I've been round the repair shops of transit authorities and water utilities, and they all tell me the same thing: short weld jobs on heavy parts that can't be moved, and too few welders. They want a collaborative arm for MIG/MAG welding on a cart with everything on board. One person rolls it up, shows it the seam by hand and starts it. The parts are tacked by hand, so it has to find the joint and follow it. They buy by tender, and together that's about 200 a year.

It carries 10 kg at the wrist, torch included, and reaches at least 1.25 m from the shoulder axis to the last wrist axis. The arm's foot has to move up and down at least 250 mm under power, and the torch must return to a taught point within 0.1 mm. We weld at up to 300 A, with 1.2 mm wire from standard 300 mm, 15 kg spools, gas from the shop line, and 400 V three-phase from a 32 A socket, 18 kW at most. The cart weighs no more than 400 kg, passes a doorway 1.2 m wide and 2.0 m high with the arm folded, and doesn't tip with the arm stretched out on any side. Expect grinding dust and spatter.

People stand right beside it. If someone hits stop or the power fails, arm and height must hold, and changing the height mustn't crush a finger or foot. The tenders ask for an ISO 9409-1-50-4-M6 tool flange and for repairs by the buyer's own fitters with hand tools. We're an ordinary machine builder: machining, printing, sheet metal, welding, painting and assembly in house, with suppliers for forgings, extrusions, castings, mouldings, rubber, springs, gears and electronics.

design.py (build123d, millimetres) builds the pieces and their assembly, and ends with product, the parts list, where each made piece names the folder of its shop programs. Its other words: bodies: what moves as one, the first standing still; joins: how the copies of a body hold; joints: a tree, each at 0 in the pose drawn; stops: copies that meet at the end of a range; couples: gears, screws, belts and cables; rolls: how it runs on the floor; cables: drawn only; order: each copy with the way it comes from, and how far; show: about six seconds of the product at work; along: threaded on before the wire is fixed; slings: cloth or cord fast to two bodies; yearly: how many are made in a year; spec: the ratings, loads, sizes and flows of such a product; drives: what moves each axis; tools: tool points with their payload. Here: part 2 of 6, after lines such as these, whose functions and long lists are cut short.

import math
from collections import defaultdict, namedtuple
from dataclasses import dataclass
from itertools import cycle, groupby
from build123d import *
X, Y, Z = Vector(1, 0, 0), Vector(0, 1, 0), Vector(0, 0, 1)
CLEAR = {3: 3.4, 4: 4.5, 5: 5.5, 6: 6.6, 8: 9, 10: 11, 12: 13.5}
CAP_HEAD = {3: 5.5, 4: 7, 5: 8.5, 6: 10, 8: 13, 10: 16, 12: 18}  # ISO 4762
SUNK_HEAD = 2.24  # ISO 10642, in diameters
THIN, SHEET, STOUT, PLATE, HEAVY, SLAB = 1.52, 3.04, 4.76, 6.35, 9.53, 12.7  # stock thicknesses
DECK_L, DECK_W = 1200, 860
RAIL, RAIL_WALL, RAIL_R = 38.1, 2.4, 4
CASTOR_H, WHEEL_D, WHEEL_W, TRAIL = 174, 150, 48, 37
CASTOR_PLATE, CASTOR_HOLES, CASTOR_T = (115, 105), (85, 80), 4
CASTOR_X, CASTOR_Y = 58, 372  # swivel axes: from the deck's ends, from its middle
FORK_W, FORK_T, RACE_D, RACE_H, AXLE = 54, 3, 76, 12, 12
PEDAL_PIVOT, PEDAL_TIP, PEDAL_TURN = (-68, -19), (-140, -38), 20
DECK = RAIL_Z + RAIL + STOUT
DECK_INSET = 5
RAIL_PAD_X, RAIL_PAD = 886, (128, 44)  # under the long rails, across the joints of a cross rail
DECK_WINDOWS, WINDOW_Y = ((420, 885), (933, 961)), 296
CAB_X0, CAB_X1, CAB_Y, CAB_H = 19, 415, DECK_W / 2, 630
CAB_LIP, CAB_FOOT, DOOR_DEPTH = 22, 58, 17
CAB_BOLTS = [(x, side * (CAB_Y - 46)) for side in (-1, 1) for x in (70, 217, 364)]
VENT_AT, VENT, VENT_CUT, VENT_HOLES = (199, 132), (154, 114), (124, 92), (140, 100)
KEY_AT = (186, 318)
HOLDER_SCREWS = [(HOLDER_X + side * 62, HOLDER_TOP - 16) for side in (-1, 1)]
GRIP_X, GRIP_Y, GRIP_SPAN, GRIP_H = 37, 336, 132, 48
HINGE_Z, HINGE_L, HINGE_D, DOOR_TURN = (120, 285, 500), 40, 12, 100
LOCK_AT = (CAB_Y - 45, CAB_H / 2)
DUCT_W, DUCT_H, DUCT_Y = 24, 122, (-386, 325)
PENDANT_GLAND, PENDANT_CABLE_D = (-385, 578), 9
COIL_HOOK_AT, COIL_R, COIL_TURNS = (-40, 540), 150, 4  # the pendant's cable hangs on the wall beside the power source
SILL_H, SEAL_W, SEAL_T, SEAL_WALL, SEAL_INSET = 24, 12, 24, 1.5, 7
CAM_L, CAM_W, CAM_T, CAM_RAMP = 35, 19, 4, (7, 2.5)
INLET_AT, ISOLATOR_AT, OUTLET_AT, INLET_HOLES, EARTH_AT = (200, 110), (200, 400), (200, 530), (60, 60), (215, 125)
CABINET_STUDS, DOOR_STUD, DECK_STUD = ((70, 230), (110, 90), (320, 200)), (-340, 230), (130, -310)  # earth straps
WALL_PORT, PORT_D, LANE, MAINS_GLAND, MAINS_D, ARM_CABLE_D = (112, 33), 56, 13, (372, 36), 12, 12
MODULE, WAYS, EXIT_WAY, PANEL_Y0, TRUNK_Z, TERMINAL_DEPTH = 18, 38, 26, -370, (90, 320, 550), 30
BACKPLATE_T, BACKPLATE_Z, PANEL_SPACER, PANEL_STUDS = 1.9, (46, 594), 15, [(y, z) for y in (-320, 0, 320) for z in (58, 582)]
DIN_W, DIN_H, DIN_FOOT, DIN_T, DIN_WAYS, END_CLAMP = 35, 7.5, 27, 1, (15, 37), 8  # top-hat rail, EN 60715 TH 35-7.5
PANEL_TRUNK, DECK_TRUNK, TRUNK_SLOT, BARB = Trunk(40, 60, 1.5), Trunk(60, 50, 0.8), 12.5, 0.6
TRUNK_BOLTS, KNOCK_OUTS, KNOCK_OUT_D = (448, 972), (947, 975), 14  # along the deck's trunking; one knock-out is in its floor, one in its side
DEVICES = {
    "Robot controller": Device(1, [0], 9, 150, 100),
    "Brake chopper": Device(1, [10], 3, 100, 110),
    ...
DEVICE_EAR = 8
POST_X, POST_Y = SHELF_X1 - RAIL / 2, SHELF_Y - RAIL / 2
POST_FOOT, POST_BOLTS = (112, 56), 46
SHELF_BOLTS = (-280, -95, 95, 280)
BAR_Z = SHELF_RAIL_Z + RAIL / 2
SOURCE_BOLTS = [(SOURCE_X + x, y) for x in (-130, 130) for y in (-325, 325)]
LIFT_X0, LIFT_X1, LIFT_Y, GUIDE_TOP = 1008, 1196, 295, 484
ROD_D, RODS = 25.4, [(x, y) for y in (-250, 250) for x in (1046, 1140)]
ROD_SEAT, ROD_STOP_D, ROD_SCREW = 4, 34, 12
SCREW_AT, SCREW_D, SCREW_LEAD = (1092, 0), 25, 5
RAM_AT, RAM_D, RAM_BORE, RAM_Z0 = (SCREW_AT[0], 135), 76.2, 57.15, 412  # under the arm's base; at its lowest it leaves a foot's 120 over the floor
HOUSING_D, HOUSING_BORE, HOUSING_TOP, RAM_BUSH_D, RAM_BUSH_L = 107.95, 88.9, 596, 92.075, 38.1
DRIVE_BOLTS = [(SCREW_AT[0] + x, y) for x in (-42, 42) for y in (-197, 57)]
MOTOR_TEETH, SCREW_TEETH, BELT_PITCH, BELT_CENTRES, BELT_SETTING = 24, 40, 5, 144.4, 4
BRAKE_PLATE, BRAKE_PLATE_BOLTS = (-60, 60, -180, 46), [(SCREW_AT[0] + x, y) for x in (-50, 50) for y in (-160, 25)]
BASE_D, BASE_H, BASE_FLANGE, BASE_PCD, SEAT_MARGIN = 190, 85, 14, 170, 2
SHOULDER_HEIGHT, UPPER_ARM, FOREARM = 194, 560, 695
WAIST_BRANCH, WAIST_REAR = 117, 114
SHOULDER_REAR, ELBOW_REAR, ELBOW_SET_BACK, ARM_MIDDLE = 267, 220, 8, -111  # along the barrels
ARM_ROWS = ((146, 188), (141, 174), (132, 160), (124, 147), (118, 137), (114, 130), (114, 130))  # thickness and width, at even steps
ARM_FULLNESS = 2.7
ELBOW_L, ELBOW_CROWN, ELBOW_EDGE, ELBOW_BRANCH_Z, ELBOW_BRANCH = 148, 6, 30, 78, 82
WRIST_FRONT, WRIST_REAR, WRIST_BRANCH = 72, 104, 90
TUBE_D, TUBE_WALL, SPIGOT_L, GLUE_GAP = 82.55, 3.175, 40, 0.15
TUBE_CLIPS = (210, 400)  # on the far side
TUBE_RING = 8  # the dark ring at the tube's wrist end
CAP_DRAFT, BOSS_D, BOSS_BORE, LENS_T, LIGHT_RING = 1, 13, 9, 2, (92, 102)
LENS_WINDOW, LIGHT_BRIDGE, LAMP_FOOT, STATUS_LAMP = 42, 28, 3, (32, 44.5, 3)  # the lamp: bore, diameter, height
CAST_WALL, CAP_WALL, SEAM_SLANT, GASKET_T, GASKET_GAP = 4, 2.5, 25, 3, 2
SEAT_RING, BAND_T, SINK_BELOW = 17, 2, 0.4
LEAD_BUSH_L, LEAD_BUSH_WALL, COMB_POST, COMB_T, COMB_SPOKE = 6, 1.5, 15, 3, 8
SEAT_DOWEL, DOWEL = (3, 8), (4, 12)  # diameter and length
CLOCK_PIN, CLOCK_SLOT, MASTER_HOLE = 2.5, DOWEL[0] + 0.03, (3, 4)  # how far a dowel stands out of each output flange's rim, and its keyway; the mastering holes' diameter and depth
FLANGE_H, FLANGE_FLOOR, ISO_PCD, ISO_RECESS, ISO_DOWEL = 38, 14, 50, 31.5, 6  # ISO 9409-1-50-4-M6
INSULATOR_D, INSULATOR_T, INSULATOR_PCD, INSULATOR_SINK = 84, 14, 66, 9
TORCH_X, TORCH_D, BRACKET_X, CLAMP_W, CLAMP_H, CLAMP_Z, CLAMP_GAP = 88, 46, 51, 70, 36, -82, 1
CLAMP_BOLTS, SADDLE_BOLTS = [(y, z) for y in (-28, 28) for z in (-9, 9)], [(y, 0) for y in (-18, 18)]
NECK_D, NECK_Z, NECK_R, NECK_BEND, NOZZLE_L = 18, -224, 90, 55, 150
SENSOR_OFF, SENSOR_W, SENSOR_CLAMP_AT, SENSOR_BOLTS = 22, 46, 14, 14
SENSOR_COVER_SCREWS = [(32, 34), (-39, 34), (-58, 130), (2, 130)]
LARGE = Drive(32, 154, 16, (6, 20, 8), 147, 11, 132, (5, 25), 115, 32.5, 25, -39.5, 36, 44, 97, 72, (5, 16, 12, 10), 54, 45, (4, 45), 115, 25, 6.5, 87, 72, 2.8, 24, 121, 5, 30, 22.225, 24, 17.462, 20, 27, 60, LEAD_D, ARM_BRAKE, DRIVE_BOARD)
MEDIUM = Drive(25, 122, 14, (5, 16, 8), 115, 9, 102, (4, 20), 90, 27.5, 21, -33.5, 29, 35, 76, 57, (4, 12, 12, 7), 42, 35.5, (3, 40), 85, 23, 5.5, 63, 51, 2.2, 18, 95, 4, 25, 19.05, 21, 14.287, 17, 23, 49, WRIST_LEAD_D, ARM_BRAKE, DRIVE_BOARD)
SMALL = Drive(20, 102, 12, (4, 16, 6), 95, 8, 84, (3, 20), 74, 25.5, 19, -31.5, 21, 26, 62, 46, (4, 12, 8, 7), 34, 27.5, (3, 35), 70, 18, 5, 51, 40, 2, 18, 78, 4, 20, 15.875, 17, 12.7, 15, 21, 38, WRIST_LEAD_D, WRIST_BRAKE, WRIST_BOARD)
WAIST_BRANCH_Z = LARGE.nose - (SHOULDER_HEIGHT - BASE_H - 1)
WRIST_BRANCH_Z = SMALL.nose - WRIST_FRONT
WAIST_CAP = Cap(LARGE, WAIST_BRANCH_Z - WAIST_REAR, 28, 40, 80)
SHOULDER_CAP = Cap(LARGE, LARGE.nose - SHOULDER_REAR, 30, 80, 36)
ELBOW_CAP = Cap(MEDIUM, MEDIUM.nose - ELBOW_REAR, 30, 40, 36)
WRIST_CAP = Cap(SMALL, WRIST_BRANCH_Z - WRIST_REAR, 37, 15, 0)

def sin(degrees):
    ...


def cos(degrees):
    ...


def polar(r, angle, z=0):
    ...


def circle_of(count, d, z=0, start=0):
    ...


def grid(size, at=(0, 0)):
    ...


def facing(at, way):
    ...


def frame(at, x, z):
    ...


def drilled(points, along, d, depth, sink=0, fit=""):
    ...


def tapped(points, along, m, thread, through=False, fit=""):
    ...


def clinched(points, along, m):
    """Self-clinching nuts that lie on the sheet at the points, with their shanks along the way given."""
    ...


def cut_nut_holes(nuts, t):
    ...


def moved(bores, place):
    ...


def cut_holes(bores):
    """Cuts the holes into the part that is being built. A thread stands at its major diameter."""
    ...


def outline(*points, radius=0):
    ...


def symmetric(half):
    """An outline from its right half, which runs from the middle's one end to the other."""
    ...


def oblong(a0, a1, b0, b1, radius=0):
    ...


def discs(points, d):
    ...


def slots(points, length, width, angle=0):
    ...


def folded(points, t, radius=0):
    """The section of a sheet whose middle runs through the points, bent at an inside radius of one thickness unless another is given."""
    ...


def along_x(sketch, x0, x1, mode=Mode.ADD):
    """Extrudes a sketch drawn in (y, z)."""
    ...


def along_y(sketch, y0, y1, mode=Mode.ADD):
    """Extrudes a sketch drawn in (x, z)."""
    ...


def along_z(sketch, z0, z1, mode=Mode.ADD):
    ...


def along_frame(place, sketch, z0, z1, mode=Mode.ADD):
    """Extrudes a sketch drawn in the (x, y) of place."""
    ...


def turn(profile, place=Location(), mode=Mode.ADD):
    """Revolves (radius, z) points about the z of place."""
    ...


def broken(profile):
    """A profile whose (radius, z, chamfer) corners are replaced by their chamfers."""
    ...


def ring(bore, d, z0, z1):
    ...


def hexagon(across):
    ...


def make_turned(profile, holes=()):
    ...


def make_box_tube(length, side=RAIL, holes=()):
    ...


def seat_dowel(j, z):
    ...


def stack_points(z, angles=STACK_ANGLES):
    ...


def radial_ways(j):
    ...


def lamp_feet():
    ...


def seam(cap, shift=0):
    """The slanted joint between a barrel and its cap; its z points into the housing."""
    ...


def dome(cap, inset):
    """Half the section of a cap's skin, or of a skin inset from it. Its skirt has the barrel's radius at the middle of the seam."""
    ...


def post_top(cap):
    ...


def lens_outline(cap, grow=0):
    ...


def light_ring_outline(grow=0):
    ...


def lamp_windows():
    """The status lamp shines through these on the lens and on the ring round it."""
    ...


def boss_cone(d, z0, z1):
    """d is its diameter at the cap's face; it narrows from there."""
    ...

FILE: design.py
def make_cap(cap):
    seat = post_top(cap)
    with BuildPart() as shell:
        revolve(dome(cap, 0), Axis.Z)
        revolve(dome(cap, CAP_WALL), Axis.Z, mode=Mode.SUBTRACT)
        split(bisect_by=seam(cap, -GASKET_GAP), keep=Keep.BOTTOM)
        if cap.lens:
            along_z(lens_outline(cap, 2.2), cap.top + LENS_T, cap.top + LENS_T + CAP_WALL)
        for point in stack_points(0):
            turn(boss_cone(BOSS_D, cap.top + LENS_T, seat), Pos(point))
            fillet(shell.edges(Select.NEW).filter_by(GeomType.CIRCLE).sort_by(Axis.Z)[0], 1)
            turn(boss_cone(BOSS_BORE, cap.top, seat - CAP_WALL), Pos(point), Mode.SUBTRACT)
        if cap.lens:
            along_z(lens_outline(cap, 0.2), cap.top, cap.top + LENS_T, Mode.SUBTRACT)
        if cap is WAIST_CAP:
            along_z(light_ring_outline(0.2), cap.top, cap.top + LENS_T / 2, Mode.SUBTRACT)
            along_z(lamp_windows(), cap.top, cap.top + LENS_T + CAP_WALL, Mode.SUBTRACT)
        cut_holes(drilled(stack_points(seat), -Z, CLEAR[4], CAP_WALL))
    return shell.part


def make_cap_lens(cap):
    with BuildPart() as lens:
        along_z(lens_outline(cap), 0, LENS_T)
        if cap is WAIST_CAP:  # the cap's screws are reached through it
            cut_holes(drilled(stack_points(0), Z, BOSS_BORE + 0.3, LENS_T))
    return lens.part


def make_light_ring():
    with BuildPart() as light:
        along_z(light_ring_outline(), 0, LENS_T)
    return light.part


def make_status_lamp():
    """Its three feet snap into the lead comb."""
    r = LAMP_FOOT / 2 - 0.1
    with BuildPart() as lamp:
        turn(ring(*STATUS_LAMP[:2], 0, STATUS_LAMP[2]))
        for at in lamp_feet():
            turn([(0, 0), (r, 0), (r, -COMB_T), (r + 0.5, -COMB_T), (r - 0.3, -COMB_T - 2), (0, -COMB_T - 2)], Pos(at))
    return lamp.part


def make_cap_plug():
    """Closes a screw's hole flush."""
    return make_turned([(0, 0), (BOSS_BORE / 2 + 0.05, 0), (BOSS_BORE / 2, 4), (BOSS_BORE / 2 - 1, 4), (BOSS_BORE / 2 - 1, 1.2), (0, 1.2)])


def make_cap_gasket(j):
    with BuildPart() as gasket:
        with BuildSketch():
            Ellipse((j.r - 0.2) / cos(SEAM_SLANT), j.r - 0.2)
            Ellipse((j.r - CAST_WALL - 0.3) / cos(SEAM_SLANT), j.r - CAST_WALL - 0.3, mode=Mode.SUBTRACT)
        extrude(amount=GASKET_T)
    return gasket.part


# ======== Cast links. Each lies with its barrels along z and its branch along +x; the mould parts at y = 0.

Casting = namedtuple("Casting", "body room ends")  # the skin and the core, both running on past the faces in ends
OVERRUN, BORE_STOCK = 40, 2


def branch_frame(z, length):
    """The end of a side branch; its z points out of the casting."""
    return Location(Plane(origin=(length, 0, z), x_dir=Z, z_dir=X))


def socket_cuts(j):
    """Bore for the output flange of the joint before, and the step under the band."""
    return [broken([(0, 1), (j.pcd / 2 + 0.6, 1), (j.pcd / 2 + 0.6, 0), (j.pcd / 2 + 0.02, -0.6), (j.pcd / 2 + 0.02, -j.band), (0, -j.band)]),
            ring(j.barrel - 2 * BAND_T, j.barrel + 4, -j.band, 1)]


def socket_keyway(j):
    """The two ends of the middle of its floor; the first lies in the bore."""
    return [Vector(x - j.pcd / 2, 0, -(j.band + DOWEL[0] + 1) / 2) for x in (DOWEL[0], -CLOCK_PIN)]


def cut_socket_keyway(j, place=Location()):
    """It takes the dowel in the output flange's rim, so that the link goes on one way only."""
    start, end = socket_keyway(j)
    along_frame(place, slots([((start.X + end.X) / 2, 0)], start.X - end.X + CLOCK_SLOT, CLOCK_SLOT), end.Z, 0, Mode.SUBTRACT)


def master_hole(at, along):
    """Each joint has one on either side. It stands at its zero when a gauge with two pins goes into both."""
    return drilled([at], along, *MASTER_HOLE, fit="dowel")


def socket_holes(j, banded=True):
    r, m = j.r - BAND_T * banded, j.radial[0]
    screws = [b for way in radial_ways(j) for b in drilled([way * r - Z * (j.band / 2)], -way, CLEAR[m], r - j.pcd / 2 + 0.5, sink=round(SUNK_HEAD * m + 2 * SINK_BELOW, 2))]
    return screws + master_hole((j.r, 0, -j.band - 4 if banded else -j.band / 2), -X)


def socket_core(j, wall_r):
    """The core's outline behind a socket, from the plain wall to the end of its print."""
    return [(wall_r, -j.band - 14), (j.pcd / 2 - 4, -j.band - 5), (j.pcd / 2 - 4, OVERRUN), (0, OVERRUN)]


def seat_cut(j):
    lip, pilot = j.flange_d / 2 + 0.25, j.carrier_d / 2 + 0.02
    return [(0, j.nose + 1), (lip, j.nose + 1), (lip, -j.carrier_t), (pilot + 0.5, -j.carrier_t), (pilot, -j.carrier_t - 0.5), (pilot, -j.carrier_t - SEAT_RING - 6), (0, -j.carrier_t - SEAT_RING - 6)]


def seat_ring(j):
    """The metal that the core leaves at a barrel's nose."""
    inner, lip, wall, back = j.carrier_d / 2 - BORE_STOCK, j.flange_d / 2 - BORE_STOCK, j.r - CAST_WALL, -j.carrier_t - SEAT_RING
    return [(j.r, j.nose + OVERRUN + 1), (lip, j.nose + OVERRUN + 1), (lip, -j.carrier_t + 5), (lip - 3, -j.carrier_t + 2), (inner, -j.carrier_t + 2), (inner, back + 1.5),
            (inner + 2.5, back), (wall - 3.5, back - 0.5), (wall - 1.6, back - 1.6), (wall - 0.4, back - 3.6), (wall + 0.3, back - 7), (j.r, back - 7)]


def seat_holes(j):
    dowel = drilled([seat_dowel(j, -j.carrier_t)], -Z, SEAT_DOWEL[0] - 0.02, SEAT_DOWEL[1] / 2 + 1, fit="dowel")  # the cartridge goes in one way only
    return tapped(circle_of(12, j.pcd, -j.carrier_t), -Z, j.bolt[0], j.bolt[1] - j.flange_t - j.carrier_t + 1.5) + dowel + master_hole((-j.r, 0, -j.carrier_t - 4), X)


def spigot_cut():
    seat = TUBE_D / 2 - TUBE_WALL - GLUE_GAP / 2
    return [(seat, 0), (TUBE_D / 2 + 3, 0), (TUBE_D / 2 + 3, SPIGOT_L + 1), (seat - 1, SPIGOT_L + 1), (seat - 1, SPIGOT_L), (seat, SPIGOT_L - 1)]


def spigot_holes(angles):
    return [b for a in angles for b in tapped([polar(TUBE_D / 2 - TUBE_WALL, a, SPIGOT_L / 2)], -polar(1, a), 5, 6.2, through=True)]


def spigot_branch(root, length):
    """Outlines of a branch that ends in the forearm tube's spigot, and of its core."""
    r, core = TUBE_D / 2, TUBE_D / 2 - TUBE_WALL - 6
    return ([(0, -length), (root, -length), (r, 0), (r, SPIGOT_L + OVERRUN), (0, SPIGOT_L + OVERRUN)],
            [(0, -length), (root - CAST_WALL, -length), (r - CAST_WALL + 0.5, -14), (core, -5), (core, SPIGOT_L + OVERRUN), (0, SPIGOT_L + OVERRUN)])


def socket_branch(j, length):
    root = j.r - 4
    return ([(0, -length), (root, -length), (j.r, 0), (j.r, OVERRUN), (0, OVERRUN)],
            [(0, -length), (root - CAST_WALL, -length), *socket_core(j, j.r - CAST_WALL - 1.2)])


def barrel(cap, inset, place=Location()):
    j = cap.drive
    turn(ring(0, j.barrel - 2 * inset, cap.top - OVERRUN / 2, j.nose + OVERRUN), place * Rot(Z=180))


def barrel_ends(cap, place=Location()):
    return [Plane(place * Pos(Z=cap.drive.nose)), Plane(place * seam(cap).location * Rot(X=180))]


def tee_casting(cap, end, branch, blend, spigot=0):
    with BuildPart() as body:
        barrel(cap, 0)
        turn(branch[0], end)
        fillet([e for e in body.edges() if e.geom_type == GeomType.BSPLINE], blend)
    with BuildPart() as room:
        barrel(cap, CAST_WALL)
        turn(branch[1], end)
        fillet([e for e in room.edges() if e.geom_type == GeomType.BSPLINE], blend + CAST_WALL - 1)
        turn(seat_ring(cap.drive), mode=Mode.SUBTRACT)
        if spigot:  # the ring runs on through the branch
            fillet([e for e in room.edges() if all(abs(math.hypot(p.X, p.Y) - cap.drive.r) < 0.01 for p in (e @ 0, e @ 0.3, e @ 1))], 2)
    return Casting(body.part, room.part, [*barrel_ends(cap), Plane(end).offset(spigot)])


def hollowed(casting):
    with BuildPart() as shell:
        add(casting.body)
        add(casting.room, mode=Mode.SUBTRACT)
        with Locations(*casting.ends):
            Box(240, 190, 160, align=(Align.CENTER, Align.CENTER, Align.MIN), mode=Mode.SUBTRACT)
    return shell.part


WAIST_END = branch_frame(WAIST_BRANCH_Z, WAIST_BRANCH)
WRIST_END = branch_frame(WRIST_BRANCH_Z, WRIST_BRANCH)
ELBOW_END = branch_frame(-ELBOW_BRANCH_Z, ELBOW_BRANCH)
ELBOW_SEAT = Pos(UPPER_ARM, 0, -ELBOW_SET_BACK) * Rot(Z=180)  # J3 in the upper arm
ELBOW_SPIGOT_SCREWS, WRIST_SPIGOT_SCREWS = (180, 90), (180, 270)  # on the far side and below


def make_tee_housing(cap, end, casting):
    j = cap.drive
    with BuildPart() as housing:
        add(hollowed(casting))
        turn(seat_cut(j), mode=Mode.SUBTRACT)
        for cut in socket_cuts(j):
            turn(cut, end, Mode.SUBTRACT)
        cut_socket_keyway(j, end)
        cut_holes(seat_holes(j) + moved(socket_holes(j), end))
    return housing.part


def waist_casting():
    return tee_casting(WAIST_CAP, WAIST_END, socket_branch(LARGE, WAIST_BRANCH), 8)


def make_waist_housing():
    return make_tee_housing(WAIST_CAP, WAIST_END, waist_casting())


def wrist_casting():
    return tee_casting(WRIST_CAP, WRIST_END, socket_branch(SMALL, WRIST_BRANCH), 11)


def make_wrist_housing():
    return make_tee_housing(WRIST_CAP, WRIST_END, wrist_casting())


def forearm_housing_casting():
    return tee_casting(WRIST_CAP, WRIST_END, spigot_branch(SMALL.r - 3, WRIST_BRANCH), 16, SPIGOT_L)


def make_forearm_housing():
    with BuildPart() as housing:
        add(hollowed(forearm_housing_casting()))
        turn(seat_cut(SMALL), mode=Mode.SUBTRACT)
        turn(spigot_cut(), WRIST_END, Mode.SUBTRACT)
        cut_holes(seat_holes(SMALL) + moved(spigot_holes(WRIST_SPIGOT_SCREWS), WRIST_END))
    return housing.part


def elbow_section(inset, upper):
    """Half the elbow's barrel, with its crowned end; upper: the rest of the outline, on to the axis."""
    pole, corner = (0, inset - ELBOW_L), (MEDIUM.r - inset, inset - ELBOW_L + ELBOW_CROWN)
    with BuildSketch() as sketch:
        with BuildLine():
            TangentArc(pole, corner, tangent=(1, 0))
            Polyline(corner, *upper, pole)
        make_face()
        fillet(sketch.vertices().sort_by_distance(corner)[0], ELBOW_EDGE - inset)
    return Rot(Z=180) * (Plane.XZ * sketch.sketch)


def elbow_casting():
    j, branch = MEDIUM, spigot_branch(TUBE_D / 2 + 3, ELBOW_BRANCH)
    with BuildPart() as body:
        revolve(elbow_section(0, [(j.r, OVERRUN), (0, OVERRUN)]), Axis.Z)
        turn(branch[0], ELBOW_END)
        fillet(body.edges().filter_by(GeomType.BSPLINE), 10)
    with BuildPart() as room:
        revolve(elbow_section(CAST_WALL, socket_core(j, j.r - CAST_WALL)), Axis.Z)
        turn(branch[1], ELBOW_END)
    return Casting(body.part, room.part, [Plane.XY, Plane(ELBOW_END).offset(SPIGOT_L)])


def make_elbow():
    with BuildPart() as elbow:
        add(hollowed(elbow_casting()))
        for cut in socket_cuts(MEDIUM):
            turn(cut, mode=Mode.SUBTRACT)
        cut_socket_keyway(MEDIUM)
        turn(spigot_cut(), ELBOW_END, Mode.SUBTRACT)
        cut_holes(socket_holes(MEDIUM) + moved(spigot_holes(ELBOW_SPIGOT_SCREWS), ELBOW_END))
    return elbow.part


def arm_sections(inset):
    """Full, rounded sections of the upper arm between its barrels."""
    def full(t):
        return math.copysign(abs(t) ** (2 / ARM_FULLNESS), t)

    faces = []
    for k, (thick, wide) in enumerate(ARM_ROWS):
        x = k * UPPER_ARM / (len(ARM_ROWS) - 1)
        points = [Vector(x, (thick / 2 - inset) * full(round(sin(a), 9)), ARM_MIDDLE + (wide / 2 - inset) * full(round(cos(a), 9))) for a in range(0, 360, 15)]
        faces.append(Face(Wire([Edge.make_spline(points, periodic=True)])))
    return faces


ARM_GATE = Vector(UPPER_ARM / 2, 0, ARM_MIDDLE + ARM_ROWS[3][1] / 2 + 1.5)


def upper_arm_casting():
    solids = []
    for inset in (0, CAST_WALL):
        with BuildPart() as arm:
            barrel(SHOULDER_CAP, inset)
            barrel(ELBOW_CAP, inset, ELBOW_SEAT)
            loft(arm_sections(inset))
            fillet([e for e in arm.edges().filter_by(GeomType.BSPLINE) if e.bounding_box().size.X < LARGE.r], 10 + inset)
            if inset:
                turn(seat_ring(LARGE), mode=Mode.SUBTRACT)
                turn(seat_ring(MEDIUM), ELBOW_SEAT, Mode.SUBTRACT)
            else:
                turn([(0, -5), (22, -5), (12, 0), (0, 0)], Pos(ARM_GATE))  # the pad for the gate
        solids.append(arm.part)
    return Casting(*solids, barrel_ends(SHOULDER_CAP) + barrel_ends(ELBOW_CAP, ELBOW_SEAT))


def make_upper_arm():
    with BuildPart() as arm:
        add(hollowed(upper_arm_casting()))
        turn(seat_cut(LARGE), mode=Mode.SUBTRACT)
        turn(seat_cut(MEDIUM), ELBOW_SEAT, Mode.SUBTRACT)
        cut_holes(seat_holes(LARGE) + moved(seat_holes(MEDIUM), ELBOW_SEAT))
    return arm.part


TUBE_L = FOREARM - ELBOW_BRANCH - WRIST_BRANCH


def forearm_tube_holes():
    ends = [b for z in (SPIGOT_L / 2, TUBE_L - SPIGOT_L / 2) for way in (Y, X) for b in drilled([way * (TUBE_D / 2) + Z * z], -way, CLEAR[5], TUBE_WALL + 1)]
    return ends + drilled([(0, TUBE_D / 2, z) for z in TUBE_CLIPS], -Y, 7, TUBE_WALL + 1)


def make_forearm_tube():
    return make_turned(ring(TUBE_D - 2 * TUBE_WALL, TUBE_D, 0, TUBE_L - TUBE_RING), forearm_tube_holes())


def make_tube_ring():
    return make_turned(ring(TUBE_D - 2 * TUBE_WALL, TUBE_D, 0, TUBE_RING))


def base_profile():
    j, neck = LARGE, BASE_H - LARGE.band
    return broken([
        (j.r - 6, 0, 0.5), (BASE_D / 2, 0, 0.5), (BASE_D / 2, BASE_FLANGE, 2), (j.r, BASE_FLANGE), (j.r, neck), (j.r - BAND_T, neck), (j.r - BAND_T, BASE_H),
        (j.pcd / 2 + 0.02, BASE_H, 0.6), (j.pcd / 2 + 0.02, neck), (j.pcd / 2 - 4, neck), (j.pcd / 2 - 4, neck - 5), (j.r - 6, neck - 14)])


BASE_BOLTS, BASE_DOWELS = circle_of(4, BASE_PCD, start=45), circle_of(2, BASE_PCD, start=90)


def base_holes():
    return drilled(BASE_BOLTS, Z, CLEAR[8], BASE_FLANGE) + drilled(BASE_DOWELS, Z, 8.03, BASE_FLANGE, fit="ream") + moved(socket_holes(LARGE), Pos(Z=BASE_H))


def make_arm_base():
    with BuildPart() as base:
        turn(base_profile())
        cut_socket_keyway(LARGE, Pos(Z=BASE_H))
        cut_holes(base_holes())
    return base.part


# ======== Tool flange, torch and sensor; z = 0 is the flange's face

ISO_BOLTS, ISO_PIN = circle_of(4, ISO_PCD), polar(ISO_PCD / 2, 45)
BRACKET_BOLTS = circle_of(4, INSULATOR_PCD, start=45)
SENSOR_PLUG, TORCH_PLUG = (polar(SMALL.r, a, FLANGE_FLOOR + 5.5) for a in (90, 0))
BRACKET_DOWELS, CLAMP_DOWELS = circle_of(2, ISO_PCD, start=135), [(0, CLAMP_Z + z) for z in (-9, 9)]  # with the torch's shoulder, they fix the tool point
TORCH_DOWEL_L = 20


def tool_flange_profile():
    j, floor = SMALL, FLANGE_H - SMALL.band
    return broken([
        (0, 6), (ISO_RECESS / 2 + 0.01, 6), (ISO_RECESS / 2 + 0.01, 0, 0.5), (j.r, 0, 4), (j.r, FLANGE_H, 0.4), (j.pcd / 2 + 0.02, FLANGE_H, 0.6),
        (j.pcd / 2 + 0.02, floor), (j.pcd / 2 - 2, floor), (j.pcd / 2 - 2, FLANGE_FLOOR), (0, FLANGE_FLOOR)])


def tool_flange_holes():
    return (tapped(ISO_BOLTS, Z, 6, FLANGE_FLOOR, through=True) + drilled([ISO_PIN], Z, ISO_DOWEL - 0.02, FLANGE_FLOOR, fit="ream")
            + tapped([SENSOR_PLUG], -Y, 8, 11.5, through=True, fit="fine") + tapped([TORCH_PLUG], -X, 8, 11.5, through=True, fit="fine") + moved(socket_holes(SMALL, banded=False), Pos(Z=FLANGE_H)))


def make_tool_flange():
    with BuildPart() as flange:
        turn(tool_flange_profile())
        cut_socket_keyway(SMALL, Pos(Z=FLANGE_H))
        cut_holes(tool_flange_holes())
    return flange.part


def make_tool_socket():
    return make_turned(broken([(0, -10), (4, -10), (4, 0), (5.5, 0), (5.5, 3, 0.5), (4, 3), (4, 9), (2.8, 9), (2.8, 4), (0, 4)]))


def insulator_profile():
    return broken([(0, -INSULATOR_T), (INSULATOR_D / 2, -INSULATOR_T, 0.5), (INSULATOR_D / 2, 0, 0.5), (ISO_RECESS / 2 - 0.03, 0), (ISO_RECESS / 2 - 0.03, 4, 0.6), (0, 4)])


def insulator_holes():
    below = [[p - Z * INSULATOR_T for p in points] for points in (ISO_BOLTS, BRACKET_BOLTS, [ISO_PIN], BRACKET_DOWELS)]
    return (drilled(below[0], Z, CLEAR[6], INSULATOR_T) + drilled(below[0], Z, 13, INSULATOR_SINK, fit="flat") + tapped(below[1], Z, 5, INSULATOR_T, through=True)
            + drilled(below[2], Z, ISO_DOWEL + 0.02, INSULATOR_T, fit="ream") + drilled(below[3], Z, DOWEL[0] - 0.02, DOWEL[1] - STOUT + 1, fit="dowel"))


def make_torch_insulator():
    return make_turned(insulator_profile(), insulator_holes())


def torch_bracket_holes():
    return (drilled([p - Z * INSULATOR_T for p in BRACKET_DOWELS], -Z, DOWEL[0] + 0.02, STOUT, fit="ream")
            + drilled([(BRACKET_X + STOUT, y, z) for y, z in CLAMP_DOWELS], -X, DOWEL[0] + 0.02, STOUT, fit="ream"))


def make_torch_bracket():
    z, x, half = -INSULATOR_T - STOUT / 2, BRACKET_X + STOUT / 2, INSULATOR_PCD / 2 + 2
    with BuildPart() as bracket:
        along_y(folded([(-half, z), (x, z), (x, CLAMP_Z - CLAMP_H / 2)], STOUT, 7), -half, half)
        fillet(bracket.edges().filter_by(Axis.Z).group_by(Axis.X)[0], 14)
        along_z(discs(BRACKET_BOLTS, CLEAR[5]), z - STOUT, 0, Mode.SUBTRACT)
        along_x(discs([(y, CLAMP_Z + z) for y, z in SADDLE_BOLTS], CLEAR[6]), BRACKET_X, BRACKET_X + STOUT, Mode.SUBTRACT)
        cut_holes(torch_bracket_holes())
    return bracket.part


Clamp = namedtuple("Clamp", "bore width length depth bolts screw grip corner")  # depth: of the saddle; grip: under the screws' heads
TORCH_CLAMP = Clamp(TORCH_D, CLAMP_W, CLAMP_H, TORCH_X - BRACKET_X - STOUT, CLAMP_BOLTS, 5, 9, 14)
SENSOR_CLAMP = Clamp(NECK_D, 38, 24, SENSOR_OFF, [(-SENSOR_BOLTS, 6), (SENSOR_BOLTS, 6)], 4, 7, 5)


def cap_depth(c):
    return c.bore / 2 + 6


def clamp_cap_holes(c):
    points = [(cap_depth(c), y, z) for y, z in c.bolts]
    return drilled(points, -X, CLEAR[c.screw], cap_depth(c)) + drilled(points, -X, CAP_HEAD[c.screw] + 0.5, cap_depth(c) - c.grip, fit="flat")


def clamp_cap_outline(c):
    with BuildSketch() as sketch:
        add(oblong(CLAMP_GAP / 2, cap_depth(c), -c.width / 2, c.width / 2))
        fillet(sketch.vertices().group_by(Axis.X)[-1], c.corner)
    return sketch.sketch


def make_clamp_cap(c):
    """With the saddle, a split collar round a bore along z; the gap between them lets the screws draw it shut."""
    with BuildPart() as cap:
        along_z(clamp_cap_outline(c), -c.length / 2, c.length / 2)
        Cylinder(c.bore / 2, c.length, mode=Mode.SUBTRACT)
        cut_holes(clamp_cap_holes(c))
    return cap.part


SENSOR_SCREWS = [(side * SENSOR_BOLTS, -5) for side in (-1, 1)]


def saddle_holes(c):
    split = tapped([(-CLAMP_GAP / 2, y, z) for y, z in c.bolts], -X, c.screw, 3 * c.screw)
    if c is TORCH_CLAMP:
        dowels = drilled([(-c.depth, y, z - CLAMP_Z) for y, z in CLAMP_DOWELS], X, DOWEL[0] - 0.02, c.depth - c.bore / 2 + 0.5, fit="ream")
        return split + tapped([(-c.depth, y, z) for y, z in SADDLE_BOLTS], X, 6, 9) + dowels
    points = [(-CLAMP_GAP / 2, y, z) for y, z in SENSOR_SCREWS]
    return split + drilled(points, -X, CLEAR[4], c.depth) + drilled(points, -X, 7.5, 7.5, fit="flat")


def saddle_outline(c):
    with BuildSketch() as sketch:
        add(oblong(-c.depth, -CLAMP_GAP / 2, -c.width / 2, c.width / 2))
        chamfer(sketch.vertices().group_by(Axis.X)[0], c.corner / 4)
    return sketch.sketch


def make_saddle(c):
    with BuildPart() as saddle:
        along_z(saddle_outline(c), -c.length / 2, c.length / 2)
        Cylinder(c.bore / 2, c.length, mode=Mode.SUBTRACT)
        cut_holes(saddle_holes(c))
    return saddle.part


# The nozzle's frame: x points along the nozzle, z toward the sensor
NOZZLE = Location(Plane(origin=(TORCH_X - NECK_R * (1 - cos(NECK_BEND)), 0, NECK_Z - NECK_R * sin(NECK_BEND)), x_dir=(-sin(NECK_BEND), 0, -cos(NECK_BEND)), z_dir=(cos(NECK_BEND), 0, -sin(NECK_BEND))))


def make_torch_body():
    shoulder = CLAMP_Z + CLAMP_H / 2
    with BuildPart() as body:
        turn(broken([(0, NECK_Z + 20), (TORCH_D / 2, NECK_Z + 20, 2), (TORCH_D / 2, shoulder), (32, shoulder, 2), (32, -14), (30, -13), (32, -12), (32, -5, 2), (11, -5), (11, -25), (0, -25)]), Pos(TORCH_X))
        turn(broken([(0, 0), (13, 0), (13, 30), (19, 30, 3), (19, 52, 5), (0, 52)]), facing((TORCH_X, 0, -134), X))  # locks the neck
        cut_holes(drilled([(TORCH_X - TORCH_D / 2, y, z) for y, z in CLAMP_DOWELS], X, DOWEL[0] + 0.02, 7))
    return body.part


def make_torch_neck():
    with BuildPart() as neck:
        with BuildLine(Plane.XZ) as path:
            straight = Line((TORCH_X, NECK_Z + 20), (TORCH_X, NECK_Z))
            JernArc(straight @ 1, straight % 1, NECK_R, -NECK_BEND)
        sweep(Pos(TORCH_X, 0, NECK_Z + 20) * Face(Wire.make_circle(NECK_D / 2)), path.wire())
    return neck.part


def make_torch_tip():
    """The end of the neck's outer tube, which is insulated from the current, with gas diffuser and M8 contact tip."""
    with BuildPart() as tip:
        turn([(0, 0), (NECK_D / 2, 0), (NECK_D / 2, 100), (5.5, 104), (5.5, 120), (4, 120), (4, NOZZLE_L - 6), (2, NOZZLE_L), (0.6, NOZZLE_L), (0.6, 120), (0, 120)], Rot(Y=90))
    return tip.part


def make_gas_nozzle():
    with BuildPart() as nozzle:
        turn([(NECK_D / 2, 42), (11.5, 42), (11.5, NOZZLE_L - 20), (9, NOZZLE_L), (7.75, NOZZLE_L), (NECK_D / 2, NOZZLE_L - 22)], Rot(Y=90))
    return nozzle.part


SENSOR_HOLES = tapped([(SENSOR_CLAMP_AT + z, y, SENSOR_OFF) for y, z in SENSOR_SCREWS], Z, 4, 8, through=True)


def make_seam_sensor():
    half, cover = SENSOR_W / 2, outline((38, 28), (-44, 28), (-65, 136), (8, 136), (15, 63), (37, 55), radius=3)
    with BuildPart() as sensor:
        along_y(outline((46, SENSOR_OFF), (-62, SENSOR_OFF), (-86, 142), (13, 142), (20, 68), (44, 60), radius=4), -half, half)
        chamfer(sensor.edges().filter_by(Plane.XZ), 2)
        along_y(outline((-58, 34), (-50, 34), (-69, 128), (-77, 128)), -half, 1.5 - half, Mode.SUBTRACT)  # cooling groove
        along_y(cover - offset(cover, -0.8, mode=Mode.PRIVATE), -half, 0.6 - half, Mode.SUBTRACT)  # seam of the side cover
        along_y(discs(SENSOR_COVER_SCREWS, 5.6) - discs(SENSOR_COVER_SCREWS, 4.8) + [Pos(*at) * hexagon(2) for at in SENSOR_COVER_SCREWS], -half, 1 - half, Mode.SUBTRACT)
        along_z(oblong(-20, 6, -14, 14, 3), 140.5, 142, Mode.SUBTRACT)
        along_x(oblong(-14, 14, 30, 54, 3), 43, 47, Mode.SUBTRACT)  # laser window
        along_x(oblong(-14, 14, 100, 132, 3), 12, 20, Mode.SUBTRACT)  # camera window
        turn([(0, 0), (5, 0), (5, 22), (2.5, 24), (2.5, 82), (0, 82)], facing((-74, 0, 100), -X))  # cooling air stub
        cut_holes(SENSOR_HOLES)
    return sensor.part


def make_spatter_shield():
    """Stands out from the sensor's nose, between its windows and the arc."""
    with BuildPart() as shield:
        along_z(oblong(30, 122, -16, 16, 3), SENSOR_OFF - 1, SENSOR_OFF)
    return shield.part


# ======== Deck; x and y are the cart's

CASTORS = [(x, y) for x in (CASTOR_X, DECK_L - CASTOR_X) for y in (-CASTOR_Y, CASTOR_Y)]
POST_SCREWS = [(POST_X + x, side * POST_Y) for side in (-1, 1) for x in (-POST_BOLTS, POST_BOLTS)]
LONG_RAIL_Y = (DECK_W - RAIL) / 2
MOTOR_AT = (SCREW_AT[0], SCREW_AT[1] - BELT_CENTRES)
HOUSING_SCREWS = [Vector(*RAM_AT) + p for p in circle_of(6, (HOUSING_D + HOUSING_BORE) / 2)]


def on_top(points, z):
    return [Vector(x, y, z) for x, y in points]


def make_mitred_rail(length):
    """Its +y side faces into the frame."""
    with BuildPart() as rail:
        add(make_box_tube(length))
        along_x(outline((-RAIL / 2, 0), (-RAIL / 2, length), (RAIL / 2, length - RAIL), (RAIL / 2, RAIL)), -RAIL, RAIL, Mode.INTERSECT)
    return rail.part


def make_long_rail():
    return make_mitred_rail(DECK_L)


def make_end_rail():
    return make_mitred_rail(DECK_W)


def make_cross_rail():
    return make_box_tube(DECK_W - 2 * RAIL)


TRUNK_SCREWS = [(x, WALL_PORT[0]) for x in TRUNK_BOLTS]
DECK_NUTS = (clinched(on_top(CAB_BOLTS + POST_SCREWS + DRIVE_BOLTS, 0), Z, 6) + clinched([(*DECK_STUD, 0)], Z, 5) + clinched(on_top(TRUNK_SCREWS, 0), Z, 4)
             + clinched(on_top(BRAKE_PLATE_BOLTS, STOUT), -Z, 6))


def make_deck_plate():
    tongue = oblong(CAB_X1 - 10, TRUNK_BOLTS[0] + 12, WALL_PORT[0] - DECK_TRUNK.width / 2, WALL_PORT[0] + DECK_TRUNK.width / 2, 8)  # under the trunking
    with BuildPart() as plate:
        along_z(oblong(DECK_INSET, DECK_L - DECK_INSET, DECK_INSET - DECK_W / 2, DECK_W / 2 - DECK_INSET, 6), 0, STOUT)
        for x0, x1 in DECK_WINDOWS:
            along_z(oblong(x0, x1, -WINDOW_Y, WINDOW_Y, 10) - tongue, 0, STOUT, Mode.SUBTRACT)
        along_z(discs(RODS, ROD_STOP_D + 8) + discs(SOURCE_BOLTS, CLEAR[8]), 0, STOUT, Mode.SUBTRACT)
        along_z(discs([RAM_AT], RAM_D + 4) + discs(HOUSING_SCREWS, 7.5), 0, STOUT, Mode.SUBTRACT)
        along_z(slots([(SCREW_AT[0], SCREW_AT[1] - BELT_CENTRES / 2)], BELT_CENTRES + 76, 76, 90), 0, STOUT, Mode.SUBTRACT)  # pulleys and belt come out through this
        cut_nut_holes(DECK_NUTS, STOUT)
    return plate.part

def castor_pad_holes():
    return tapped(on_top(grid(CASTOR_HOLES), SLAB), -Z, 10, SLAB, through=True)


def make_castor_pad():
    with BuildPart() as pad:
        along_z(oblong(-CASTOR_X, CASTOR_X, -CASTOR_X, CASTOR_X, 6), 0, SLAB)
        cut_holes(castor_pad_holes())
    return pad.part


def make_rail_pad():
    with BuildPart() as pad:
        with BuildSketch():
            RectangleRounded(*RAIL_PAD, 6)
        extrude(amount=HEAVY)
    return pad.part


def make_castor_plate():
    crown = -CASTOR_T - RACE_H - FORK_T - 0.2
    with BuildPart() as plate:
        with BuildSketch(Plane.XY.offset(-CASTOR_T)):
            RectangleRounded(*CASTOR_PLATE, 10)
            with GridLocations(*CASTOR_HOLES, 2, 2):
                Circle(CLEAR[10] / 2, mode=Mode.SUBTRACT)
        extrude(amount=CASTOR_T)
        race = -CASTOR_T - 0.48 * RACE_H
        turn([(0, -1), (0.38 * RACE_D, -1), (0.46 * RACE_D, race), (7, race), (7, crown), (11, crown), (8, crown - 2.5), (0, crown - 2.5)])  # upper race and king pin
    return plate.part


WHEEL_AT = (-TRAIL, WHEEL_D / 2 - CASTOR_H)


def make_castor_fork():
    top, half = -CASTOR_T - RACE_H, FORK_W / 2
    with BuildSketch() as side:
        with Locations(WHEEL_AT):
            Circle(1.3 * AXLE)
        with Locations((0, top - 7)):
            Rectangle(RACE_D, 14)
        with Locations(PEDAL_PIVOT):
            Circle(5)
        make_hull()
    with BuildPart() as fork:
        along_x(folded([(-half - FORK_T / 2, -CASTOR_H), (-half - FORK_T / 2, top - FORK_T / 2), (half + FORK_T / 2, top - FORK_T / 2), (half + FORK_T / 2, -CASTOR_H)], FORK_T), -WHEEL_D, WHEEL_D)
        along_y(side.sketch, -FORK_W, FORK_W, Mode.INTERSECT)
        along_z(oblong(-WHEEL_D, -RACE_D / 2, -half, half), top - 12, 0, Mode.SUBTRACT)  # open above the pedal
        turn([(0, top), (RACE_D / 2, top), (0.46 * RACE_D, top + RACE_H / 2), (0, top + RACE_H / 2)])  # lower race
        turn(ring(0, 14.2, top - FORK_T, 0), mode=Mode.SUBTRACT)
        along_y(discs([WHEEL_AT], AXLE), -half - FORK_T, half + FORK_T + 9)
        for side in (-1, 1):  # the axle's head and nut
            along_y(Pos(*WHEEL_AT) * hexagon(1.5 * AXLE), *sorted((side * (half + FORK_T), side * (half + FORK_T + 7))))
        along_y(discs([(PEDAL_PIVOT[0], PEDAL_PIVOT[1] - 2)], 5), -half - FORK_T - 1, half + FORK_T + 1)
    return fork.part


def make_castor_wheel():
    rim, half = WHEEL_D / 2 - 12, WHEEL_W / 2
    side = [(AXLE / 2 + 0.1, FORK_W / 2 - 0.2), (14, FORK_W / 2 - 0.2), (17, half - 7), (rim - 9, half - 7), (rim - 5, half - 1), (rim, half - 1), (rim, 8), (rim + 3, 8)]
    return make_turned(side + [(r, -z) for r, z in side[::-1]])


def make_castor_tread():
    with BuildPart() as tread:
        turn(ring(WHEEL_D - 24, WHEEL_D, -WHEEL_W / 2, WHEEL_W / 2))
        fillet(tread.edges().filter_by(GeomType.CIRCLE).group_by(SortBy.RADIUS)[-1], 7)
        turn(ring(0, WHEEL_D - 18, -8, 8), mode=Mode.SUBTRACT)  # keys it on the rim
    return tread.part


def make_castor_pedal():
    x, z = PEDAL_PIVOT[0], PEDAL_PIVOT[1] - 2
    with BuildPart() as pedal:
        along_y(folded([(x, z + 3.5), (x - 22, z + 1), (x - 46, z - 16), PEDAL_TIP], 2.5), 0.4 - FORK_W / 2, FORK_W / 2 - 0.4)
        along_y(discs([(x, z)], 8.4), 0.4 - FORK_W / 2, FORK_W / 2 - 0.4)
        along_y(discs([(x, z)], 5.2), -FORK_W, FORK_W, Mode.SUBTRACT)
    return pedal.part


# ======== Cabinet; z = 0 is the deck, which is its floor. Its seams and its foot are closed with sealant.

ROOF_T = 2.28
WALL_X = CAB_X1 - THIN  # the wall's outer face


def cabinet_end(side):
    """A front or back panel, into the part that is being built."""
    t, y = THIN, side * (CAB_Y - THIN / 2)
    lip = side * (CAB_Y - CAB_LIP)
    along_z(folded([(CAB_X0 + t / 2, lip), (CAB_X0 + t / 2, y), (CAB_X1 - t / 2, y), (CAB_X1 - t / 2, lip)], t), 2 * t, CAB_H - ROOF_T)
    along_x(folded([(y, 20), (y, t / 2), (side * (CAB_Y - CAB_FOOT), t / 2)], t), CAB_X0 + 6, CAB_X1 - 6)
    along_z(discs(CAB_BOLTS, 7.5), 0, t, Mode.SUBTRACT)


HOLDER_NUTS = clinched([(x, THIN - CAB_Y, z) for x, z in HOLDER_SCREWS], -Y, 5)
INLET_NUTS = clinched([(x, CAB_Y - THIN, z) for at in (INLET_AT, ISOLATOR_AT) for x, z in grid(INLET_HOLES, at)], Y, 4)


def vent_cuts(at):
    return oblong(at[0] - VENT_CUT[0] / 2, at[0] + VENT_CUT[0] / 2, at[1] - VENT_CUT[1] / 2, at[1] + VENT_CUT[1] / 2, 3), discs(grid(VENT_HOLES, at), CLEAR[4])


def make_cabinet_front():
    with BuildPart() as panel:
        cabinet_end(-1)
        for hole in (*vent_cuts(VENT_AT), discs([KEY_AT], 22.4)):
            along_y(hole, -CAB_Y, THIN - CAB_Y, Mode.SUBTRACT)
        cut_nut_holes(HOLDER_NUTS, THIN)
    return panel.part


def make_cabinet_back():
    with BuildPart() as panel:
        cabinet_end(1)
        for hole in (*vent_cuts(OUTLET_AT), discs([INLET_AT, ISOLATOR_AT], 56)):
            along_y(hole, CAB_Y - THIN, CAB_Y, Mode.SUBTRACT)
        cut_nut_holes(INLET_NUTS, THIN)
    return panel.part


SHELF_SCREWS = [(y, BAR_Z - DECK) for y in SHELF_BOLTS]


def make_cabinet_wall():
    with BuildPart() as wall:
        along_x(oblong(4 - CAB_Y, CAB_Y - 4, 0, CAB_H - ROOF_T), WALL_X - THIN, WALL_X)
        for hole in (discs(SHELF_SCREWS, CLEAR[8]), discs([PENDANT_GLAND, MAINS_GLAND], 25.4), discs([WALL_PORT], PORT_D)):
            along_x(hole, 0, CAB_X1, Mode.SUBTRACT)
    return wall.part


GRIP_SCREWS = [(GRIP_X, side * GRIP_Y + y) for side in (-1, 1) for y in (-GRIP_SPAN / 2, GRIP_SPAN / 2)]


def make_cabinet_roof():
    t = ROOF_T
    with BuildPart() as roof:
        along_z(oblong(CAB_X0 + 2 * t, CAB_X1, -CAB_Y, CAB_Y), CAB_H - t, CAB_H)
        along_y(folded([(CAB_X0 + 20, CAB_H - t / 2), (CAB_X0 + t / 2, CAB_H - t / 2), (CAB_X0 + t / 2, CAB_H - 24)], t), CAB_LIP + 2 - CAB_Y, CAB_Y - CAB_LIP - 2)
        along_z(discs(GRIP_SCREWS, CLEAR[6]), CAB_H - t, CAB_H, Mode.SUBTRACT)
    return roof.part


def make_cabinet_door():
    t, y, z0, z1 = THIN, CAB_Y - THIN / 2, 2 + THIN / 2, CAB_H - THIN / 2
    with BuildPart() as door:
        along_z(folded([(DOOR_DEPTH, -y), (t / 2, -y), (t / 2, y), (DOOR_DEPTH, y)], t), z0 + 1.5 * t, z1 - 1.5 * t)
        along_y(folded([(DOOR_DEPTH, z0), (t / 2, z0), (t / 2, z1), (DOOR_DEPTH, z1)], t), 2 * t - CAB_Y, CAB_Y - 2 * t)
        along_x(Pos(*LOCK_AT) * lock_section(0.3), 0, t, Mode.SUBTRACT)
    return door.part


def make_cabinet_sill():
    x, z = CAB_X0 + THIN / 2, SILL_H - THIN / 2
    with BuildPart() as sill:
        along_y(folded([(x, 0), (x, z), (x + 14, z)], THIN), CAB_LIP - CAB_Y, CAB_Y - CAB_LIP)
    return sill.part


def make_door_seal():
    """A hollow profile, as the shut door squeezes it, by 27 %, against the lips of the cabinet: 115 N in all, and 60 N at the lock."""
    def border(inset):
        return oblong(inset - CAB_Y, CAB_Y - inset, inset, CAB_H - inset)

    with BuildPart() as seal:
        along_x(border(SEAL_INSET) - border(SEAL_INSET + SEAL_W), THIN, CAB_X0 + 0.4)
        along_x(border(SEAL_INSET + SEAL_WALL) - border(SEAL_INSET + SEAL_W - SEAL_WALL), THIN + SEAL_WALL, CAB_X0 + 0.4 - SEAL_WALL, Mode.SUBTRACT)
        along_z(discs([(CAB_X0 / 2, 0)], 3), SEAL_INSET + SEAL_W / 2, SEAL_INSET + SEAL_W, Mode.SUBTRACT)  # lets its air out
    return seal.part


def make_coil_hook():
    (y, z), x = COIL_HOOK_AT, WALL_X + SHEET / 2
    with BuildPart() as hook:
        along_y(folded([(x, z + 36), (x, z - SHEET / 2), (x + 70, z - SHEET / 2), (x + 70, z + 24)], SHEET), y - 20, y + 20)
    return hook.part


HINGE_AT = ((DOOR_DEPTH + CAB_X0) / 2, -CAB_Y - HINGE_D / 2 - 0.5)


def make_hinge_half(pin):
    """A weld-on hinge: the lower half has the pin, the upper half turns on it."""
    side = 1 if pin else -1
    with BuildPart() as half:
        turn(broken([(0, 0), (HINGE_D / 2, 0), (HINGE_D / 2, -side * HINGE_L, 3), (0, -side * HINGE_L)]))
        along_z(outline((0, 0), (side * 4.5, HINGE_D / 2 + 0.5), (side * 12, HINGE_D / 2 + 0.5), (side * 4, -3)), *sorted((0, -side * (HINGE_L - 5))))
        turn(ring(0, 7 if pin else 7.2, 0, 22 if pin else 24), mode=Mode.ADD if pin else Mode.SUBTRACT)
    return half.part


LOCK_L = CAB_X0 + THIN
CAM_FACE = -LOCK_L - 0.1


def lock_section(play=0):
    return discs([(0, 0)], 19 + play) & oblong(-10, 10, -8 - play / 2, 8 + play / 2)


def make_lock_barrel():
    with BuildPart() as lock:
        along_z(lock_section(), -LOCK_L, 0)
        turn(broken([(0, 0), (11.5, 0), (11.5, 2.5, 1), (0, 2.5)]))
        turn(ring(0, 13.1, -LOCK_L, 2.5), mode=Mode.SUBTRACT)
        turn(ring(0, 15.1, 0.5, 2.5), mode=Mode.SUBTRACT)
    return lock.part


LOCK_PLUG_HOLE = tapped([(0, 0, CAM_FACE - CAM_T)], Z, 5, 9, through=True)


def make_lock_plug():
    with BuildPart() as plug:
        turn([(0, CAM_FACE), (6.5, CAM_FACE), (6.5, 0.6), (7.5, 0.6), (7.5, 2.5), (0, 2.5)])
        along_z(oblong(-1.2, 1.2, -4, 4), -10, 2.5, Mode.SUBTRACT)
        along_z(oblong(-3.5, 3.5, -3.5, 3.5), CAM_FACE - CAM_T, CAM_FACE)
        cut_holes(LOCK_PLUG_HOLE)
    return plug.part


def make_lock_cam():
    """Its ramps draw the door home as the key turns."""
    half, (run, rise) = CAM_W / 2, CAM_RAMP
    with BuildPart() as cam:
        along_z(oblong(-half, CAM_L, -half, half, 4) - oblong(-3.55, 3.55, -3.55, 3.55), CAM_FACE - CAM_T, CAM_FACE)
        for side in (-1, 1):
            along_x(outline((side * (half - run), CAM_FACE), (side * half, CAM_FACE), (side * half, CAM_FACE - rise)), 12, CAM_L, Mode.SUBTRACT)
    return cam.part


BACKPLATE_X = WALL_X - THIN - PANEL_SPACER - BACKPLATE_T
TRUNK_L, SIDE_TRUNK_L, DIN_L = WAYS * MODULE, TRUNK_Z[-1] - TRUNK_Z[0] + PANEL_TRUNK.width, (DIN_WAYS[1] - DIN_WAYS[0] + 1) * MODULE
SIDE_TRUNK_Y = PANEL_Y0 + TRUNK_L + 3 + PANEL_TRUNK.width / 2
DECK_TRUNK_SPAN = (WALL_X + DUCT_W + 0.5, LIFT_X0 - 3)


def way_y(way):
    return PANEL_Y0 + (way + 0.5) * MODULE


def row_z(row):
    return (TRUNK_Z[row] + TRUNK_Z[row + 1]) / 2


def panel_place(y, z):
    """Its z points away from the backplate, and its y up."""
    return frame((BACKPLATE_X, y, z), -Y, -X)


def device_places(device):
    return [panel_place(way_y(first + (device.ways - 1) / 2), row_z(device.row)) for first in device.firsts]


def on_rail(device):
    return device.firsts[0] >= DIN_WAYS[0]


def device_ears(device):
    return [(0, side * (device.height + DEVICE_EAR) / 2 + side) for side in (-1, 1)]


def fixings(length):
    return [(k * (length / 2 - 25), 0) for k in (-1, 0, 1)]


TRUNK_PLACES, SIDE_TRUNK_PLACE = [panel_place(PANEL_Y0 + TRUNK_L / 2, z) for z in TRUNK_Z], panel_place(SIDE_TRUNK_Y, TRUNK_Z[1]) * Rot(Z=90)
DIN_PLACES = [panel_place(way_y((sum(DIN_WAYS) - 1) / 2), row_z(row)) for row in (0, 1)]
PANEL_FIXINGS = [(TRUNK_PLACES, fixings(TRUNK_L), PANEL_TRUNK.t), ([SIDE_TRUNK_PLACE], fixings(SIDE_TRUNK_L), PANEL_TRUNK.t), (DIN_PLACES, fixings(DIN_L), DIN_T),
                 *[(device_places(device), device_ears(device), 2) for device in DEVICES.values() if not on_rail(device)]]
PANEL_SCREWS = [(place * Pos(*at, grip)).position for places, holes, grip in PANEL_FIXINGS for place in places for at in holes]
BACKPLATE_NUTS = clinched([(BACKPLATE_X + BACKPLATE_T, p.Y, p.Z) for p in PANEL_SCREWS], -X, 4) + clinched([(BACKPLATE_X + BACKPLATE_T, *EARTH_AT)], -X, 5)


def make_backplate():
    """It is fitted out and wired on the bench, goes in through the door, and hangs on studs."""
    notch = oblong(WALL_PORT[0] - 40, WALL_PORT[0] + 40, 0, TRUNK_Z[0] - PANEL_TRUNK.width / 2, 8)
    with BuildPart() as plate:
        along_x(oblong(PANEL_Y0 - 2, SIDE_TRUNK_Y + PANEL_TRUNK.width / 2 + 2, *BACKPLATE_Z, 4) - notch - discs(PANEL_STUDS, 7.5), BACKPLATE_X, BACKPLATE_X + BACKPLATE_T)
        cut_nut_holes(BACKPLATE_NUTS, BACKPLATE_T)
    return plate.part


def make_din_rail():
    foot, brim = DIN_FOOT / 2, DIN_H - DIN_T
    with BuildPart() as rail:
        along_x(symmetric([(foot, 0), (foot, brim), (DIN_W / 2, brim), (DIN_W / 2, DIN_H), (foot - DIN_T, DIN_H), (foot - DIN_T, DIN_T)]), -DIN_L / 2, DIN_L / 2)
        along_z(discs(fixings(DIN_L), CLEAR[4]), 0, DIN_T, Mode.SUBTRACT)
    return rail.part


def cut_rail_foot(width):
    """Two barbs that spring over the brims of the top-hat rail."""
    edge, brim = DIN_W / 2 + 0.05, DIN_H - DIN_T - 0.05
    along_x(symmetric([(100, 0), (100, 3), (edge + 1, 3), (edge - BARB, brim), (edge, brim), (edge, DIN_H)]), -width, width, Mode.SUBTRACT)


def make_end_clamp():
    with BuildPart() as clamp:
        along_x(oblong(-22, 22, 0, 34, 3), -END_CLAMP / 2, END_CLAMP / 2)
        cut_rail_foot(END_CLAMP)
    return clamp.part


def make_device(name):
    """Switchgear and terminals clip on the rail; the heavy units have ears. z points away from the backplate."""
    device = DEVICES[name]
    width, half, depth = device.ways * MODULE - 0.4, device.height / 2, device.depth
    poles = [(k - (device.ways - 1) / 2) * MODULE for k in range(device.ways)]
    with BuildPart() as unit:
        along_z(oblong(-width / 2, width / 2, -half, half, 2), 0, depth)
        if on_rail(device):
            cut_rail_foot(width)
        else:
            along_z(slots([(0, 0)], device.height + 2 * DEVICE_EAR + 6, 14, 90) - discs(device_ears(device), CLEAR[4]), 0, 2)
        for side in (-1, 1):  # terminal rows, with their screws and mouths
            along_z(oblong(-width / 2, width / 2, side * (half - 14), side * half), depth - 12, depth, Mode.SUBTRACT)
            along_z(discs([(x, side * (half - 7)) for x in poles], 6), depth - 18, depth, Mode.SUBTRACT)
            along_y(discs([(x, TERMINAL_DEPTH) for x in poles], 8), side * half - 1, side * half + 1, Mode.SUBTRACT)
        if "breaker" in name:  # its toggle
            along_z(oblong(3 - width / 2, width / 2 - 3, 0, 6), depth, depth + 7)
    return unit.part


def trunk_section(trunk):
    w, h, t = trunk.width / 2, trunk.height, trunk.t
    return symmetric([(w, 0), (w, h - 3), (w + BARB, h - 3), (w, h), (w - t, h), (w - t, t)])


def make_trunk_lid(trunk, x0, x1):
    w, h, t = trunk.width / 2 + BARB + 0.05, trunk.height, trunk.t
    with BuildPart() as lid:
        along_x(symmetric([(w, h), (w, h - 3.05), (w - BARB, h - 3.05), (w, h - 6), (w + t, h - 6), (w + t, h + t)]), x0, x1)
    return lid.part


def make_panel_trunking():
    with BuildPart() as trunk:
        along_x(trunk_section(PANEL_TRUNK), -TRUNK_L / 2, TRUNK_L / 2)
        with Locations((0, 0, 5)):
            with GridLocations(MODULE, 0, WAYS, 1):
                Box(TRUNK_SLOT, 2 * PANEL_TRUNK.width, PANEL_TRUNK.height, align=(Align.CENTER, Align.CENTER, Align.MIN), mode=Mode.SUBTRACT)
        along_z(discs(fixings(TRUNK_L), CLEAR[4]), 0, PANEL_TRUNK.t, Mode.SUBTRACT)
    return trunk.part


def make_side_trunking():
    """Its wall is broken out where the three rows meet it."""
    w, h, t = PANEL_TRUNK
    with BuildPart() as trunk:
        along_x(trunk_section(PANEL_TRUNK), -SIDE_TRUNK_L / 2, SIDE_TRUNK_L / 2)
        for z in TRUNK_Z:
            along_z(oblong(z - TRUNK_Z[1] - w / 2, z - TRUNK_Z[1] + w / 2, -w, 0), t, h, Mode.SUBTRACT)
        along_z(discs(fixings(SIDE_TRUNK_L), CLEAR[4]), 0, t, Mode.SUBTRACT)
    return trunk.part


def make_deck_trunking():
    """From the cabinet's duct to the lift, between the skids of the power source."""
    with BuildPart() as trunk:
        along_x(trunk_section(DECK_TRUNK), *DECK_TRUNK_SPAN)
        along_z(discs([(x, 0) for x in TRUNK_BOLTS], CLEAR[4]) + discs([(KNOCK_OUTS[0], -LANE)], KNOCK_OUT_D), 0, DECK_TRUNK.t, Mode.SUBTRACT)
        along_y(discs([(KNOCK_OUTS[1], WALL_PORT[1])], KNOCK_OUT_D), -DECK_TRUNK.width, 0, Mode.SUBTRACT)
    return trunk.part


def make_earth_lug():
    with BuildPart() as lug:
        along_z(slots([(7, 0)], 26, 12) - discs([(0, 0)], 5.3), 0, 1)
        along_x(discs([(0, 3)], 6), 12, 24)
    return lug.part


def make_cable_duct():
    """Covers the cable entry. The lift's and the arm's cables go on through its notch; the power source's bus cable runs along it."""
    t, x, half = THIN, WALL_X + DUCT_W - THIN / 2, DECK_TRUNK.width / 2
    with BuildPart() as duct:
        along_y(folded([(WALL_X, DUCT_H), (x, DUCT_H), (x, 4)], t), *DUCT_Y)
        along_x(oblong(WALL_PORT[0] - half, WALL_PORT[0] + half, -4, DECK_TRUNK.height + 3, 3), x - t, x + t, Mode.SUBTRACT)
    return duct.part


FAN_HOLES = tapped(on_top(grid(VENT_HOLES), 0), Z, 4, 6, through=True)


def make_filter(depth):
    """The same frame takes the fan on the front and the outlet's mat on the back. The air passes under the lower edge of its plain hood."""
    with BuildPart() as fan:
        along_z(oblong(-VENT[0] / 2, VENT[0] / 2, -VENT[1] / 2, VENT[1] / 2, 4), 0, 14)
        chamfer(fan.faces().sort_by(Axis.Z)[-1].edges(), 2)
        along_z(oblong(0.5 - VENT_CUT[0] / 2, VENT_CUT[0] / 2 - 0.5, 0.5 - VENT_CUT[1] / 2, VENT_CUT[1] / 2 - 0.5, 3), -depth, 0)
        along_z(discs([(0, 0)], 84), -depth, 3, Mode.SUBTRACT)
        along_z(oblong(-63, 63, -VENT[1] / 2, 44), 2, 12, Mode.SUBTRACT)
        cut_holes(FAN_HOLES)
    return fan.part


def make_key_switch():
    with BuildPart() as switch:
        turn(broken([(0, -42), (11, -42), (11, 0), (17, 0), (17, 8, 2), (12, 8), (12, 20, 2), (0, 20)]))
        along_z(oblong(-1, 1, -5, 5), 14, 20, Mode.SUBTRACT)
    return switch.part


def make_mains_inlet():
    with BuildPart() as inlet:
        along_z(oblong(-37.5, 37.5, -37.5, 37.5, 6), 0, 6)
        turn(broken([(0, -30), (27.5, -30), (27.5, 0), (31.5, 6), (31.5, 52, 1), (29, 52), (29, 8), (0, 8)]))
        along_z(discs(circle_of(5, 30, start=270), 6), 8, 44)
        along_z(discs(grid(INLET_HOLES), CLEAR[4]), 0, 6, Mode.SUBTRACT)
    return inlet.part


def make_main_switch():
    with BuildPart() as switch:
        along_z(oblong(-37.5, 37.5, -37.5, 37.5, 6), 0, 6)
        turn(broken([(0, -55), (27.5, -55), (27.5, 0), (31, 6), (31, 16, 2), (0, 16)]))
        along_z(slots([(0, 0)], 58, 14), 16, 36)
        along_y(discs([(-16, 26)], 8), -8, 8, Mode.SUBTRACT)  # for a padlock
        along_z(discs(grid(INLET_HOLES), CLEAR[4]), 0, 6, Mode.SUBTRACT)
    return switch.part
